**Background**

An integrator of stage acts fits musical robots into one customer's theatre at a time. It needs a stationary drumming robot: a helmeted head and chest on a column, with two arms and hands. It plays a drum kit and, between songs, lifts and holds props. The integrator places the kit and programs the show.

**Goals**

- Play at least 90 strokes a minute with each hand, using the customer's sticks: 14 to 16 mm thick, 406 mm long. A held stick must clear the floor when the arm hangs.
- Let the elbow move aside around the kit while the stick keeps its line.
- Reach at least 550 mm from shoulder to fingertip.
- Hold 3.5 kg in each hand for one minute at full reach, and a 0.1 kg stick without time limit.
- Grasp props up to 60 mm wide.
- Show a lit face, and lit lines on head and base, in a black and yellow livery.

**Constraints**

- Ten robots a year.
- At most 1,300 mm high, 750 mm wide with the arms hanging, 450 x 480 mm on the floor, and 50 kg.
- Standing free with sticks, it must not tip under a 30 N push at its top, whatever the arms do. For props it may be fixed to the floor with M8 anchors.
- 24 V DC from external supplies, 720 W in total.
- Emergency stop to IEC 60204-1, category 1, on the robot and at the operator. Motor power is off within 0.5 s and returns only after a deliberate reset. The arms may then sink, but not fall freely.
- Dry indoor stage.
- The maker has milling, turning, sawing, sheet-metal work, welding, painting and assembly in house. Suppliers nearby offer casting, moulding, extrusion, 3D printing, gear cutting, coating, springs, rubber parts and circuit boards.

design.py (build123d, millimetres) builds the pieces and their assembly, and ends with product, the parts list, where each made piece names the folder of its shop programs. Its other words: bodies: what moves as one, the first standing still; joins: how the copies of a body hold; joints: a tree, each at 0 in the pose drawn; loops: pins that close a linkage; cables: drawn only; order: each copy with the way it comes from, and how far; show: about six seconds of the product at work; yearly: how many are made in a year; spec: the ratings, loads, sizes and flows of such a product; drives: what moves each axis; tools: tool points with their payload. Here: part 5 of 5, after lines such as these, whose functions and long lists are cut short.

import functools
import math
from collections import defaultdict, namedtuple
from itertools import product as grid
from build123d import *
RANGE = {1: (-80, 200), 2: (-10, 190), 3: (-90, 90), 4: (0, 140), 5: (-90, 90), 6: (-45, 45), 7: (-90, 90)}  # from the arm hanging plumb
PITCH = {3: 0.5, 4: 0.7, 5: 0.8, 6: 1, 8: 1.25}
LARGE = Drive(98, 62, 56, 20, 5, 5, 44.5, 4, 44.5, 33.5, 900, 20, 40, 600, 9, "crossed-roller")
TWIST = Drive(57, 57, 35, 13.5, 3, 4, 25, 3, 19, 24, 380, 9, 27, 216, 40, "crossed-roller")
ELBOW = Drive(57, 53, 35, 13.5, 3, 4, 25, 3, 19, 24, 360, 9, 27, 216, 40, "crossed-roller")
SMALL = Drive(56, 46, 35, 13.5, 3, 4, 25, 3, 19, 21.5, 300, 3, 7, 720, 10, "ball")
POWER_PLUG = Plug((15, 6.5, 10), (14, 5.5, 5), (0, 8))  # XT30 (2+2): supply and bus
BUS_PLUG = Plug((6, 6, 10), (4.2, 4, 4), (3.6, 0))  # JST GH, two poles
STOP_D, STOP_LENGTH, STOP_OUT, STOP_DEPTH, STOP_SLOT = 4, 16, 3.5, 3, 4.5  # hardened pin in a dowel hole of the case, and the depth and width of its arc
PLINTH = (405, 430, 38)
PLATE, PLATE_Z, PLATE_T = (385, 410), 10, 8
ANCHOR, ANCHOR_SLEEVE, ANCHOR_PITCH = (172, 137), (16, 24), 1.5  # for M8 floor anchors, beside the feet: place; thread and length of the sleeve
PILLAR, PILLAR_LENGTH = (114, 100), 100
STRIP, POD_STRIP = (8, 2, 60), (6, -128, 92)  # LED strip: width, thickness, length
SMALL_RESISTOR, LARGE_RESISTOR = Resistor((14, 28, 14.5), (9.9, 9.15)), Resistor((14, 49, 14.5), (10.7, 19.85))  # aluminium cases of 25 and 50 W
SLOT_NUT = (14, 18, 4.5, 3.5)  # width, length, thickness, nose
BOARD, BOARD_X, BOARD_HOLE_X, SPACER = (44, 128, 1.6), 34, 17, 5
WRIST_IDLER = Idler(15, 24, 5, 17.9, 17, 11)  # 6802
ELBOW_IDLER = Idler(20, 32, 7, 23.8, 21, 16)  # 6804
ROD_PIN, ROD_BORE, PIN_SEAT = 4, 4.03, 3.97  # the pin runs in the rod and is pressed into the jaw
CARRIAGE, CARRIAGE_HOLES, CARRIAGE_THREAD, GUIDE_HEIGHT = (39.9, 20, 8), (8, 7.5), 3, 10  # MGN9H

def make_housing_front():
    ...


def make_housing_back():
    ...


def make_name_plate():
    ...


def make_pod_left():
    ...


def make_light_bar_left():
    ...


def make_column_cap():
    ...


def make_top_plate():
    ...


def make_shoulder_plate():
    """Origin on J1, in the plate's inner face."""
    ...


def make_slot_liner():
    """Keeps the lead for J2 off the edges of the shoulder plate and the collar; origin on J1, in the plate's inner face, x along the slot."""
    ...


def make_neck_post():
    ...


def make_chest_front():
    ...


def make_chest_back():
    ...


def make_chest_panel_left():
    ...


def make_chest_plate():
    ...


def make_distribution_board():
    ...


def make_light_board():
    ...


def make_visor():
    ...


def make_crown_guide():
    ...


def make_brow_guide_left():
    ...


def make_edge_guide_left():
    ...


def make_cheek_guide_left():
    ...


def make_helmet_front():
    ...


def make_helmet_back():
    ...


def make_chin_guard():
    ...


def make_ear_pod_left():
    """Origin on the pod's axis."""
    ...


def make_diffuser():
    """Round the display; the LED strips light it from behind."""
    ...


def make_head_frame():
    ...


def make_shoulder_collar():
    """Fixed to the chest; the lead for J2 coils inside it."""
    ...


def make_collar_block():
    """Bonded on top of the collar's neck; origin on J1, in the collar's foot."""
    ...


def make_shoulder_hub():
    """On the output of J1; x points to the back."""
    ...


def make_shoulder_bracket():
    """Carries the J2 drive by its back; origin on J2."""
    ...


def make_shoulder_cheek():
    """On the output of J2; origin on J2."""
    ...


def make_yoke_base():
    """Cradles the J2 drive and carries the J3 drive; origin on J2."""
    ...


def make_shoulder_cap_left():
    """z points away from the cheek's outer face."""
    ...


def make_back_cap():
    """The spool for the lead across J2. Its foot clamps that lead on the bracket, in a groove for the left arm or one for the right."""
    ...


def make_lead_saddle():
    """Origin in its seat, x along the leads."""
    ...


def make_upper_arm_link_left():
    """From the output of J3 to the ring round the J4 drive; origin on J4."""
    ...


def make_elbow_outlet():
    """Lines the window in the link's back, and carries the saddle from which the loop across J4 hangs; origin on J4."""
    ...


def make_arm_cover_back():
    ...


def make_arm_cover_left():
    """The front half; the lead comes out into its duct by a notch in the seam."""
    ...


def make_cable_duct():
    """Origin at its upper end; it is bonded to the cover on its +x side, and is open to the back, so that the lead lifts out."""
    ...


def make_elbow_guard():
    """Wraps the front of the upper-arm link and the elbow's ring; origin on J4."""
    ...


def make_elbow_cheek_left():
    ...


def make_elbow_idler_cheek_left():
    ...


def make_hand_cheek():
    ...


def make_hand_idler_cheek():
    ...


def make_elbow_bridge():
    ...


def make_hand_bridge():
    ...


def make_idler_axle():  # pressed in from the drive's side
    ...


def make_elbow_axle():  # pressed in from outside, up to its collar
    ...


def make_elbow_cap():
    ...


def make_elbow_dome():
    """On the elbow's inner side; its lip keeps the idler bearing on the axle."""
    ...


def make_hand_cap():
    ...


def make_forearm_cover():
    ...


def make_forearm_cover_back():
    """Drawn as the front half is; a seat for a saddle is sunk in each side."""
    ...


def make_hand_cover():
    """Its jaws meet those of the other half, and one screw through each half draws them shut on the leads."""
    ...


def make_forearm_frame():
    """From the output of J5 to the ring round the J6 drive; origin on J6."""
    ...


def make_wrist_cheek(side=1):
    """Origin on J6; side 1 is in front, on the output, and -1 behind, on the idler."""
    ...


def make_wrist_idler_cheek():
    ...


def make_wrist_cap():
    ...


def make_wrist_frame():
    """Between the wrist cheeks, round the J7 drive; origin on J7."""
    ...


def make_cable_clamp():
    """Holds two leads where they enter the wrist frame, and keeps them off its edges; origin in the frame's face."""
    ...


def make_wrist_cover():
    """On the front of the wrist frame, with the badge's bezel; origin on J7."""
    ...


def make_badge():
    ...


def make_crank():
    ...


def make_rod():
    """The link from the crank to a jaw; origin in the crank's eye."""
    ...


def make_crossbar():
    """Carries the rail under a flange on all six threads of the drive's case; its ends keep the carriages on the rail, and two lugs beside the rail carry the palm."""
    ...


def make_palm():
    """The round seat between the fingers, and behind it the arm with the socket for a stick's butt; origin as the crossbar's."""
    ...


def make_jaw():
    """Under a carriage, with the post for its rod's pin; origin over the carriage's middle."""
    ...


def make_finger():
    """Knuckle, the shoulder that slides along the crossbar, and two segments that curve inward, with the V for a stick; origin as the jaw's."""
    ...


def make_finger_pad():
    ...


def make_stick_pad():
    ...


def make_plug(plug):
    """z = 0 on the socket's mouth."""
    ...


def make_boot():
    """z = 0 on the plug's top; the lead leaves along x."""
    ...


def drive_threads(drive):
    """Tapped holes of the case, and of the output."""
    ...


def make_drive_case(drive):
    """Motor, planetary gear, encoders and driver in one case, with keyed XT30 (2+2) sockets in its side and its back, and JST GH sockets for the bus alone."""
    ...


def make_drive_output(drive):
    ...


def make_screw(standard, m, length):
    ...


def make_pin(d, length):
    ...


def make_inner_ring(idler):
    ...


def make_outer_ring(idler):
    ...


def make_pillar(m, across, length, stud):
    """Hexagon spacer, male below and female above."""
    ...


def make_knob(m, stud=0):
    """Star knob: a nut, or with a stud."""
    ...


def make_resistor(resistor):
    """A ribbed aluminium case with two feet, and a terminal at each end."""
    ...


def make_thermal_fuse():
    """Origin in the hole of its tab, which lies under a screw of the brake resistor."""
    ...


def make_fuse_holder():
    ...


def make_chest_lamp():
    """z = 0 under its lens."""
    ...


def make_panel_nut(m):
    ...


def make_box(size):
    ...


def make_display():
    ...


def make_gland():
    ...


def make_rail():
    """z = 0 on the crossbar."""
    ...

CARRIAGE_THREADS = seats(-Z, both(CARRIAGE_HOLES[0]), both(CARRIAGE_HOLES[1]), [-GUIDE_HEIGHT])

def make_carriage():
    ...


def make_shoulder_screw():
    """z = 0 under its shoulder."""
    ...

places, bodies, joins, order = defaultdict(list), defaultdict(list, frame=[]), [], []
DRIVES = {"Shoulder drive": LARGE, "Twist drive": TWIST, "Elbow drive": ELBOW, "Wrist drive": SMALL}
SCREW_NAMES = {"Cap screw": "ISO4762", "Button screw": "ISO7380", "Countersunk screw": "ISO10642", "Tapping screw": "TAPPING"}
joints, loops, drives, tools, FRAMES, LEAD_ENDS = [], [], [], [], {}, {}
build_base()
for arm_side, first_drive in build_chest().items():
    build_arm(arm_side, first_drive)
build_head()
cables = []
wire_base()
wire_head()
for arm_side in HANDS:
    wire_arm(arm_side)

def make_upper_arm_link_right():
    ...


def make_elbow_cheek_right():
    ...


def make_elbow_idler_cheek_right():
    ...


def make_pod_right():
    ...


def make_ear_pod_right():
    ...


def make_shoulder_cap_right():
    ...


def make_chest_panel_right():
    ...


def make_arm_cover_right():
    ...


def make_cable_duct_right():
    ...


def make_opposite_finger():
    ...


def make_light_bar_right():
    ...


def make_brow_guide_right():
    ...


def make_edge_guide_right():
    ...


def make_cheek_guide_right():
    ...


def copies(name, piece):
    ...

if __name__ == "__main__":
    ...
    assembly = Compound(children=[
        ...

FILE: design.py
        *copies("Fuse holder 2 A", make_fuse_holder()),  # Fuse holder 2 A
        *copies("Fuse holder 15 A", make_fuse_holder()),  # Fuse holder 15 A
        *copies("Housing front", make_housing_front()),  # Housing front
        *copies("Housing back", make_housing_back()),  # Housing back
        *copies("Name plate", make_name_plate()),  # Name plate
        *copies("Pod left", make_pod_left()),  # Pod left
        *copies("LED strip", make_box(STRIP)),  # LED strip
        *copies("Light bar left", make_light_bar_left()),  # Light bar left
        *copies("Star screw", make_knob(5, 35)),  # Star screw
        *copies("Pod right", make_pod_right()),  # Pod right
        *copies("Light bar right", make_light_bar_right()),  # Light bar right
        *copies("Column cap", make_column_cap()),  # Column cap
        *copies("Shoulder plate", make_shoulder_plate()),  # Shoulder plate
        *copies("Slot liner", make_slot_liner()),  # Slot liner
        *copies("Shoulder drive case", make_drive_case(LARGE)),  # Shoulder drive case
        *copies("Shoulder drive output", make_drive_output(LARGE)),  # Shoulder drive output
        *copies("Stop pin", make_pin(STOP_D, STOP_LENGTH)),  # Stop pin
        *copies("Shoulder collar", make_shoulder_collar()),  # Shoulder collar
        *copies("Collar block", make_collar_block()),  # Collar block
        *copies("Drive plug", make_plug(POWER_PLUG)),  # Drive plug
        *copies("Bus plug", make_plug(BUS_PLUG)),  # Bus plug
        *copies("Plug boot", make_boot()),  # Plug boot
        *copies("Top plate", make_top_plate()),  # Top plate
        *copies("Neck post", make_neck_post()),  # Neck post
        *copies("Brake resistor", make_resistor(LARGE_RESISTOR)),  # Brake resistor
        *copies("Thermal fuse", make_thermal_fuse()),  # Thermal fuse
        *copies("Board spacer", make_pillar(3, 5, SPACER, 6)),  # Board spacer
        *copies("Distribution board", make_distribution_board()),  # Distribution board
        *copies("Chest front", make_chest_front()),  # Chest front
        *copies("Chest lamp", make_chest_lamp()),  # Chest lamp
        *copies("Chest back", make_chest_back()),  # Chest back
        *copies("Chest plate", make_chest_plate()),  # Chest plate
        *copies("Chest panel left", make_chest_panel_left()),  # Chest panel left
        *copies("Chest panel right", make_chest_panel_right()),  # Chest panel right
        *copies("Shoulder hub", make_shoulder_hub()),  # Shoulder hub
        *copies("Shoulder bracket", make_shoulder_bracket()),  # Shoulder bracket
        *copies("Back cap", make_back_cap()),  # Back cap
        *copies("Yoke base", make_yoke_base()),  # Yoke base
        *copies("Twist drive case", make_drive_case(TWIST)),  # Twist drive case
        *copies("Twist drive output", make_drive_output(TWIST)),  # Twist drive output
        *copies("Shoulder cheek", make_shoulder_cheek()),  # Shoulder cheek
        *copies("Shoulder cap left", make_shoulder_cap_left()),  # Shoulder cap left
        *copies("Upper-arm link left", make_upper_arm_link_left()),  # Upper-arm link left
        *copies("Idler axle", make_idler_axle()),  # Idler axle
        *copies("Elbow axle", make_elbow_axle()),  # Elbow axle
        *copies("Elbow drive case", make_drive_case(ELBOW)),  # Elbow drive case
        *copies("Elbow drive output", make_drive_output(ELBOW)),  # Elbow drive output
        *copies("Elbow guard", make_elbow_guard()),  # Elbow guard
        *copies("Elbow outlet", make_elbow_outlet()),  # Elbow outlet
        *copies("Lead saddle", make_lead_saddle()),  # Lead saddle
        *copies("Cable gland", make_gland()),  # Cable gland
        *copies("Gland nut", make_panel_nut(8)),  # Gland nut
        *copies("Arm cover back", make_arm_cover_back()),  # Arm cover back
        *copies("Arm cover left", make_arm_cover_left()),  # Arm cover left
        *copies("Cable duct", make_cable_duct()),  # Cable duct
        *copies("Cable duct right", make_cable_duct_right()),  # Cable duct right
        *copies("Elbow bridge", make_elbow_bridge()),  # Elbow bridge
        *copies("Wrist drive case", make_drive_case(SMALL)),  # Wrist drive case
        *copies("Wrist drive output", make_drive_output(SMALL)),  # Wrist drive output
        *copies("Elbow cheek left", make_elbow_cheek_left()),  # Elbow cheek left
        *copies("Elbow idler cheek left", make_elbow_idler_cheek_left()),  # Elbow idler cheek left
        *copies("Idler bearing inner ring", make_inner_ring(WRIST_IDLER)),  # Idler bearing inner ring
        *copies("Idler bearing outer ring", make_outer_ring(WRIST_IDLER)),  # Idler bearing outer ring
        *copies("Elbow bearing inner ring", make_inner_ring(ELBOW_IDLER)),  # Elbow bearing inner ring
        *copies("Elbow bearing outer ring", make_outer_ring(ELBOW_IDLER)),  # Elbow bearing outer ring
        *copies("Elbow cap", make_elbow_cap()),  # Elbow cap
        *copies("Elbow dome", make_elbow_dome()),  # Elbow dome
        *copies("Forearm cover", make_forearm_cover()),  # Forearm cover
        *copies("Forearm cover back", make_forearm_cover_back()),  # Forearm cover back
        *copies("Forearm frame", make_forearm_frame()),  # Forearm frame
        *copies("Wrist cheek", make_wrist_cheek()),  # Wrist cheek
        *copies("Wrist frame", make_wrist_frame()),  # Wrist frame
        *copies("Wrist idler cheek", make_wrist_idler_cheek()),  # Wrist idler cheek
        *copies("Wrist cap", make_wrist_cap()),  # Wrist cap
        *copies("Cable clamp", make_cable_clamp()),  # Cable clamp
        *copies("Wrist cover", make_wrist_cover()),  # Wrist cover
        *copies("Badge", make_badge()),  # Badge
        *copies("Hand bridge", make_hand_bridge()),  # Hand bridge
        *copies("Hand cheek", make_hand_cheek()),  # Hand cheek
        *copies("Hand idler cheek", make_hand_idler_cheek()),  # Hand idler cheek
        *copies("Hand cap", make_hand_cap()),  # Hand cap
        *copies("Hand cover", make_hand_cover()),  # Hand cover
        *copies("Crank", make_crank()),  # Crank
        *copies("Rod", make_rod()),  # Rod
        *copies("Shoulder screw", make_shoulder_screw()),  # Shoulder screw
        *copies("Crossbar", make_crossbar()),  # Crossbar
        *copies("Rail", make_rail()),  # Rail
        *copies("Carriage", make_carriage()),  # Carriage
        *copies("Palm", make_palm()),  # Palm
        *copies("Jaw", make_jaw()),  # Jaw
        *copies("Jaw pin", make_pin(ROD_PIN, 12)),  # Jaw pin
        *copies("Finger", make_finger()),  # Finger
        *copies("Opposite finger", make_opposite_finger()),  # Opposite finger
        *copies("Finger pad", make_finger_pad()),  # Finger pad
        *copies("Stick pad", make_stick_pad()),  # Stick pad
        *copies("Shoulder cap right", make_shoulder_cap_right()),  # Shoulder cap right
        *copies("Upper-arm link right", make_upper_arm_link_right()),  # Upper-arm link right
        *copies("Arm cover right", make_arm_cover_right()),  # Arm cover right
        *copies("Elbow cheek right", make_elbow_cheek_right()),  # Elbow cheek right
        *copies("Elbow idler cheek right", make_elbow_idler_cheek_right()),  # Elbow idler cheek right
        *copies("Head frame", make_head_frame()),  # Head frame
        *copies("Diffuser", make_diffuser()),  # Diffuser
        *copies("Display", make_display()),  # Display
        *copies("Light board", make_light_board()),  # Light board
        *copies("Helmet front", make_helmet_front()),  # Helmet front
        *copies("Visor", make_visor()),  # Visor
        *copies("Crown guide", make_crown_guide()),  # Crown guide
        *copies("Brow guide left", make_brow_guide_left()),  # Brow guide left
        *copies("Brow guide right", make_brow_guide_right()),  # Brow guide right
        *copies("Edge guide left", make_edge_guide_left()),  # Edge guide left
        *copies("Edge guide right", make_edge_guide_right()),  # Edge guide right
        *copies("Cheek guide left", make_cheek_guide_left()),  # Cheek guide left
        *copies("Cheek guide right", make_cheek_guide_right()),  # Cheek guide right
        *copies("Chin guard", make_chin_guard()),  # Chin guard
        *copies("Helmet back", make_helmet_back()),  # Helmet back
        *copies("Ear pod left", make_ear_pod_left()),  # Ear pod left
        *copies("Ear pod right", make_ear_pod_right()),  # Ear pod right
        *copies("Button screw M3x5", make_screw("ISO7380", 3, 5)),  # Button screw M3x5
        *copies("Button screw M3x6", make_screw("ISO7380", 3, 6)),  # Button screw M3x6
        *copies("Button screw M3x8", make_screw("ISO7380", 3, 8)),  # Button screw M3x8
        *copies("Button screw M3x10", make_screw("ISO7380", 3, 10)),  # Button screw M3x10
        *copies("Button screw M3x12", make_screw("ISO7380", 3, 12)),  # Button screw M3x12
        *copies("Button screw M4x10", make_screw("ISO7380", 4, 10)),  # Button screw M4x10
        *copies("Button screw M4x12", make_screw("ISO7380", 4, 12)),  # Button screw M4x12
        *copies("Button screw M6x14", make_screw("ISO7380", 6, 14)),  # Button screw M6x14
        *copies("Button screw M6x20", make_screw("ISO7380", 6, 20)),  # Button screw M6x20
        *copies("Button screw M8x20", make_screw("ISO7380", 8, 20)),  # Button screw M8x20
        *copies("Button screw M8x25", make_screw("ISO7380", 8, 25)),  # Button screw M8x25
        *copies("Cap screw M3x8", make_screw("ISO4762", 3, 8)),  # Cap screw M3x8
        *copies("Cap screw M3x10", make_screw("ISO4762", 3, 10)),  # Cap screw M3x10
        *copies("Cap screw M3x12", make_screw("ISO4762", 3, 12)),  # Cap screw M3x12
        *copies("Cap screw M3x16", make_screw("ISO4762", 3, 16)),  # Cap screw M3x16
        *copies("Cap screw M4x12", make_screw("ISO4762", 4, 12)),  # Cap screw M4x12
        *copies("Cap screw M4x16", make_screw("ISO4762", 4, 16)),  # Cap screw M4x16
        *copies("Cap screw M4x20", make_screw("ISO4762", 4, 20)),  # Cap screw M4x20
        *copies("Cap screw M4x35", make_screw("ISO4762", 4, 35)),  # Cap screw M4x35
        *copies("Cap screw M5x16", make_screw("ISO4762", 5, 16)),  # Cap screw M5x16
        *copies("Cap screw M5x20", make_screw("ISO4762", 5, 20)),  # Cap screw M5x20
        *copies("Cap screw M5x25", make_screw("ISO4762", 5, 25)),  # Cap screw M5x25
        *copies("Cap screw M6x20", make_screw("ISO4762", 6, 20)),  # Cap screw M6x20
        *copies("Countersunk screw M3x10", make_screw("ISO10642", 3, 10)),  # Countersunk screw M3x10
        *copies("Countersunk screw M6x16", make_screw("ISO10642", 6, 16)),  # Countersunk screw M6x16
        *copies("Tapping screw 2.9x9.5", make_screw("TAPPING", 2.9, 9.5)),  # Tapping screw 2.9x9.5
        *copies("Tapping screw 2.9x13", make_screw("TAPPING", 2.9, 13)),  # Tapping screw 2.9x13
        *copies("Tapping screw 2.9x16", make_screw("TAPPING", 2.9, 16)),  # Tapping screw 2.9x16
    ])

# ================================================================ product
ALUMINIUM, PROFILE, SHEET, STEEL, BRONZE = "aluminium 6061-T6", "aluminium 6063-T6", "aluminium 5052-H32", "mild steel S235", "phosphor bronze"
STAINLESS, FREE_STAINLESS, NYLON, RESIN, RUBBER, LAMINATE = "stainless steel 304", "stainless steel 303", "PA12", "resin", "rubber NBR", "FR4"
ANODISED, SATIN, GLOSS, YELLOW, AMBER = "black anodised", "#202022 paint", "#101012 paint", "#f8b81c paint", "#ffcf30 plastic"
MADE = {
    (STAINLESS, "stainless steel"): ["Base plate"],
    (STEEL, "zinc steel"): ["Ballast plate", "Sole plate"],
    (ALUMINIUM, ANODISED): ["Corner block", "Gusset", "Column cap", "Top plate", "Shoulder plate", "Neck post", "Shoulder collar", "Shoulder hub", "Shoulder bracket",
        "Shoulder cheek", "Yoke base", "Upper-arm link left", "Upper-arm link right", "Elbow cheek left", "Elbow cheek right", "Elbow idler cheek left",
        "Elbow idler cheek right", "Elbow bridge", "Forearm frame", "Wrist cheek", "Wrist idler cheek", "Wrist frame", "Hand cheek", "Hand idler cheek", "Hand bridge",
        "Crank", "Crossbar", "Jaw"],
    (PROFILE, ANODISED): ["Column", "Column flat"],
    (SHEET, ANODISED): ["Tray"],
    (FREE_STAINLESS, "stainless steel"): ["Idler axle", "Elbow axle"],
    (BRONZE, "bronze"): ["Rod"],
    (NYLON, SATIN): ["Deck", "Side rail", "Housing front", "Housing back", "Pod left", "Pod right", "Chest front", "Chest back", "Chin guard", "Finger", "Opposite finger", "Palm",
        "Forearm cover", "Forearm cover back", "Elbow outlet", "Lead saddle", "Cable clamp", "Cable duct", "Cable duct right", "Slot liner"],
    (NYLON, GLOSS): ["Name plate", "Chest plate", "Helmet front", "Helmet back", "Ear pod left", "Ear pod right", "Shoulder cap left", "Shoulder cap right", "Back cap",
        "Elbow guard", "Elbow cap", "Elbow dome", "Wrist cap", "Wrist cover", "Hand cap", "Hand cover", "Collar block"],
    (NYLON, YELLOW): ["Chest panel left", "Chest panel right", "Arm cover left", "Arm cover right", "Arm cover back"],
    (NYLON, "white plastic"): ["Head frame"],
    (RESIN, "#1440f0 plastic"): ["Diffuser"],
    (RESIN, "#f3e3a8 paint"): ["Badge"],
    (RESIN, "#0a84ff clear plastic"): ["Visor"],
    (RESIN, AMBER): ["Light bar left", "Light bar right", "Crown guide", "Brow guide left", "Brow guide right"],
    (RESIN, "white plastic"): ["Edge guide left", "Edge guide right"],
    (RESIN, "#19b4ff plastic"): ["Cheek guide left", "Cheek guide right"],
    (RUBBER, "black rubber"): ["Finger pad", "Stick pad"],
    (LAMINATE, "green plastic"): ["Distribution board", "Light board"],
}


def male(d, pitch, start, end):
    return {"male": True, "d": d, "pitch": pitch, "from": [0, 0, start], "to": [0, 0, end]}


def female(d, pitch, depth, seat=Location()):
    return {"male": False, "d": d, "pitch": pitch, "from": seat.position, "to": (seat * Pos(0, 0, -depth)).position}


def unit(name, finish, material, grams, *threads):
    return {"bought": name, "finish": finish, "material": material, "grams": grams, **({"threads": list(threads)} if threads else {})}


pieces = {name: {"folder": name.lower().replace("-", "_").replace(" ", "_"), "material": material, "finish": finish} for (material, finish), names in MADE.items() for name in names}
pieces.update({name: {"bought": f"{SCREW_NAMES[kind]} {size}", "finish": "blackened steel"} for name in places for kind, _, size in [name.rpartition(" ")] if kind in SCREW_NAMES})
for kind, spec in DRIVES.items():
    title = (f"servo actuator {spec.d} x {spec.length}, brushless motor with {spec.ratio}:1 planetary gear, {spec.bearing} output bearing, two encoders and CAN-FD driver, 24 V, {spec.rated} Nm rated, {spec.peak} Nm peak, "
             "brakes by itself when its bus is silent for 20 ms")
    for part, share, holes_ in zip(("case", "output"), (0.85, 0.15), drive_threads(spec)):
        pieces[f"{kind} {part}"] = unit(title, ANODISED if part == "case" else "steel", "aluminium", round(spec.grams * share), *[female(m, PITCH[m], depth, s) for s, m, depth in holes_])
pieces.update({
    "Foot": unit("levelling foot 48 with M8 stud", "black rubber", "steel", 45, male(8, 1.25, PLATE_Z, PLINTH[2] + 9)),
    "Star nut": unit("star knob 20, M8 nut", "black plastic", "PA6", 8, female(8, 1.25, 10.5, Pos(0, 0, 10.5))),
    "Star screw": unit("star knob 20 with M5x35 stud", "black plastic", "steel", 10, male(5, 0.8, 0, -35)),
    "Slot nut": unit("T-slot nut M6 for slot 8", "zinc steel", "steel", 11, female(6, 1, sum(SLOT_NUT[2:]), Pos(0, 0, SLOT_NUT[3]))),
    "Anchor sleeve": unit("hollow levelling screw M16x1.5 for an M8 anchor", "zinc steel", "steel", 24, male(ANCHOR_SLEEVE[0], ANCHOR_PITCH, 0, ANCHOR_SLEEVE[1] - 5)),
    "Pod pillar": unit("hexagon spacer M5x100, male and female", "zinc steel", "steel", 42, male(5, 0.8, 0, -7), female(5, 0.8, 15, Pos(0, 0, PILLAR_LENGTH))),
    "Board spacer": unit("hexagon spacer M3x5, male and female", "brass", "brass", 1, male(3, 0.5, 0, -6), female(3, 0.5, SPACER - 0.5, Pos(0, 0, SPACER))),
    "Tray spacer": unit("spacer 4.3 x 8 x 6", "aluminium", "aluminium", 1),
    "Contactor": unit("DC contactor with two changeover poles, 2 x 40 A, and a force-guided mirror contact, coil 24 V with suppressor diode", "grey plastic", "PBT", 200),

    "Precharge unit": unit("two-channel inrush limiter 24 V 2 x 20 A, precharge resistors of 2.2 ohm that are bypassed after 0.2 s", "grey plastic", "PBT", 60),
    "Discharge resistor": unit("aluminium-housed wirewound resistor 0.68 ohm, 25 W on a heat sink", "aluminium", "aluminium", 14),
    "Safety relay": unit("two-channel safety relay 24 V 2 W, monitored reset and feedback loop, instant contacts and contacts delayed by 0.3 s, 6 A", "yellow plastic", "PA6", 210),
    "Brake resistor": unit("aluminium-housed wirewound resistor 3.3 ohm, 50 W on a heat sink", "aluminium", "aluminium", 32),
    "Thermal fuse": unit("thermal fuse 102 C, 10 A at 32 V DC, insulated, with a fixing tab", "white plastic", "aluminium", 2),
    "Plug boot": unit("right-angle boot for a lead of 4.5 to 5 mm, potted onto its plug", "black plastic", "PA6", 0.3),
    "Drive plug": unit("XT30 (2+2) plug 15 A, moulded on its lead", "black plastic", "PA6", 2),
    "Bus plug": unit("JST GH plug, two poles, in a boot", "black plastic", "PA6", 0.5),
    "Converter": unit("DC-DC converter 24 V to 5 V 3 A, short-circuit proof", "aluminium", "aluminium", 45),
    "CAN adapter": unit("USB to CAN-FD adapter, two channels, 120 ohm terminators, isolated bus side fed with 24 V", "blue plastic", "ABS", 30),
    "Stop button": unit("emergency stop button 22 mm, latching, two normally closed contacts, 24 V 3 A", "red plastic", "PA6", 45, male(22, 1.5, 0, -12)),
    "Power inlet": unit("keyed panel socket M20, two poles, 24 V 25 A", "black plastic", "brass", 22, male(20, 1, 0, -10)),
    **{f"Fuse holder {amps} A": unit(f"panel fuse holder M16 with slow fuse 6.3 x 32, 32 V {amps} A", "black plastic", "PBT", 14, male(16, 1, 0, -10)) for amps in (2, 15)},
    "USB socket": unit("USB-C panel socket M16", "black plastic", "PA6", 10, male(16, 1, 0, -10)),
    "Stop socket": unit("keyed panel socket M16, six poles, for the remote stop and reset buttons", "black plastic", "brass", 14, male(16, 1, 0, -10)),
    "Panel nut M22": unit("panel nut M22x1.5", "black plastic", "PA6", 2, female(22, 1.5, 3, Pos(0, 0, 3))),
    "Panel nut M20": unit("panel nut M20x1", "brass", "brass", 4, female(20, 1, 3, Pos(0, 0, 3))),
    "Panel nut M16": unit("panel nut M16x1", "brass", "brass", 3, female(16, 1, 3, Pos(0, 0, 3))),
    "LED strip": unit("self-adhesive LED strip 5 V 0.5 W", "white plastic", "silicone", 2),
    "Chest lamp": unit("amber indicator lamp 5 V 0.1 W", AMBER, "PC", 2),
    "Display": unit("round display 2.8 inch with serial controller, 5 V 1 W", "#8ff0ff plastic", "glass", 38),
    "Trunk grommet": unit("slit rubber grommet for a 14 mm hole in a 3 mm wall", "black rubber", RUBBER, 0.8),
    "Cable gland": unit("cable gland M8x1 for 3 to 5 mm", "black plastic", "PA6", 2, male(8, 1, 0, -7)),
    "Gland nut": unit("lock nut M8x1 for a cable gland", "black plastic", "PA6", 0.5, female(8, 1, 3, Pos(0, 0, 3))),
    "Stop pin": unit(f"hardened dowel pin ISO 8734, {STOP_D} m6 x {STOP_LENGTH}", "steel", "hardened steel 100Cr6", 1.6),
    "Jaw pin": {"bought": "ISO2338 4x12"},
    "Shoulder screw": unit("shoulder screw 4 x 3, M3", "steel", "steel", 1.3, male(3, 0.5, 0, -4)),
    "Idler bearing inner ring": {"bought": "BEARING 6802"}, "Idler bearing outer ring": {"bought": "BEARING 6802"},
    "Elbow bearing inner ring": {"bought": "BEARING 6804"}, "Elbow bearing outer ring": {"bought": "BEARING 6804"},
    "Rail": unit("linear guide MGN9, rail 170 with two MGN9H carriages", "blackened steel", "steel", 65),
    "Carriage": unit("linear guide MGN9, rail 170 with two MGN9H carriages", "blackened steel", "steel", 26, *[female(3, 0.5, CARRIAGE_THREAD, s) for s in CARRIAGE_THREADS]),
})


def pose(left, right=None, seconds=0.3):
    """Values of J1 to J7 and the grip for both arms."""
    names = [*[f"J{k}" for k in RANGE], "grip"]
    return {"move": {f"{hand} {n}": v for hand, values in (("left", left), ("right", right or left)) for n, v in zip(names, values)}, "seconds": seconds}


READY = (14, 10, -12, 70, 0, 0, 0, -100)
LIFT, STRIKE = (20, 12, -12, 78, 0, 0, -4, -2), (14, 10, -16, 56, 0, 0, -40, -2)
CYMBAL_UP, CYMBAL = (62, 36, 25, 70, 45, 20, -14, -2), (50, 28, 25, 42, 45, -16, -50, -2)
show = [{"light": True, "seconds": 0.2}, pose(READY, seconds=1), pose(LIFT, seconds=0.5),
        *[pose(*beat, seconds=0.28) for _ in range(3) for beat in ((STRIKE, LIFT), (LIFT, STRIKE))],
        pose(CYMBAL_UP, LIFT, 0.5), pose(CYMBAL, STRIKE), pose(LIFT, CYMBAL_UP, 0.5), pose(STRIKE, CYMBAL), pose(CYMBAL_UP, seconds=0.5), pose(CYMBAL), pose([0] * 8, seconds=1)]

product = {
    "name": "Dual-arm drumming robot on a column",
    "yearly": 10,
    "pieces": pieces,
    "bodies": dict(bodies),
    "joins": joins,
    "joints": joints,
    "loops": loops,
    "drives": drives,
    "tools": tools,
    "cables": cables,
    "order": order,
    "show": show,
    "spec": {"grams": 46000, "size": [660, None, 1143], "volts": 24, "watts": 720},
}
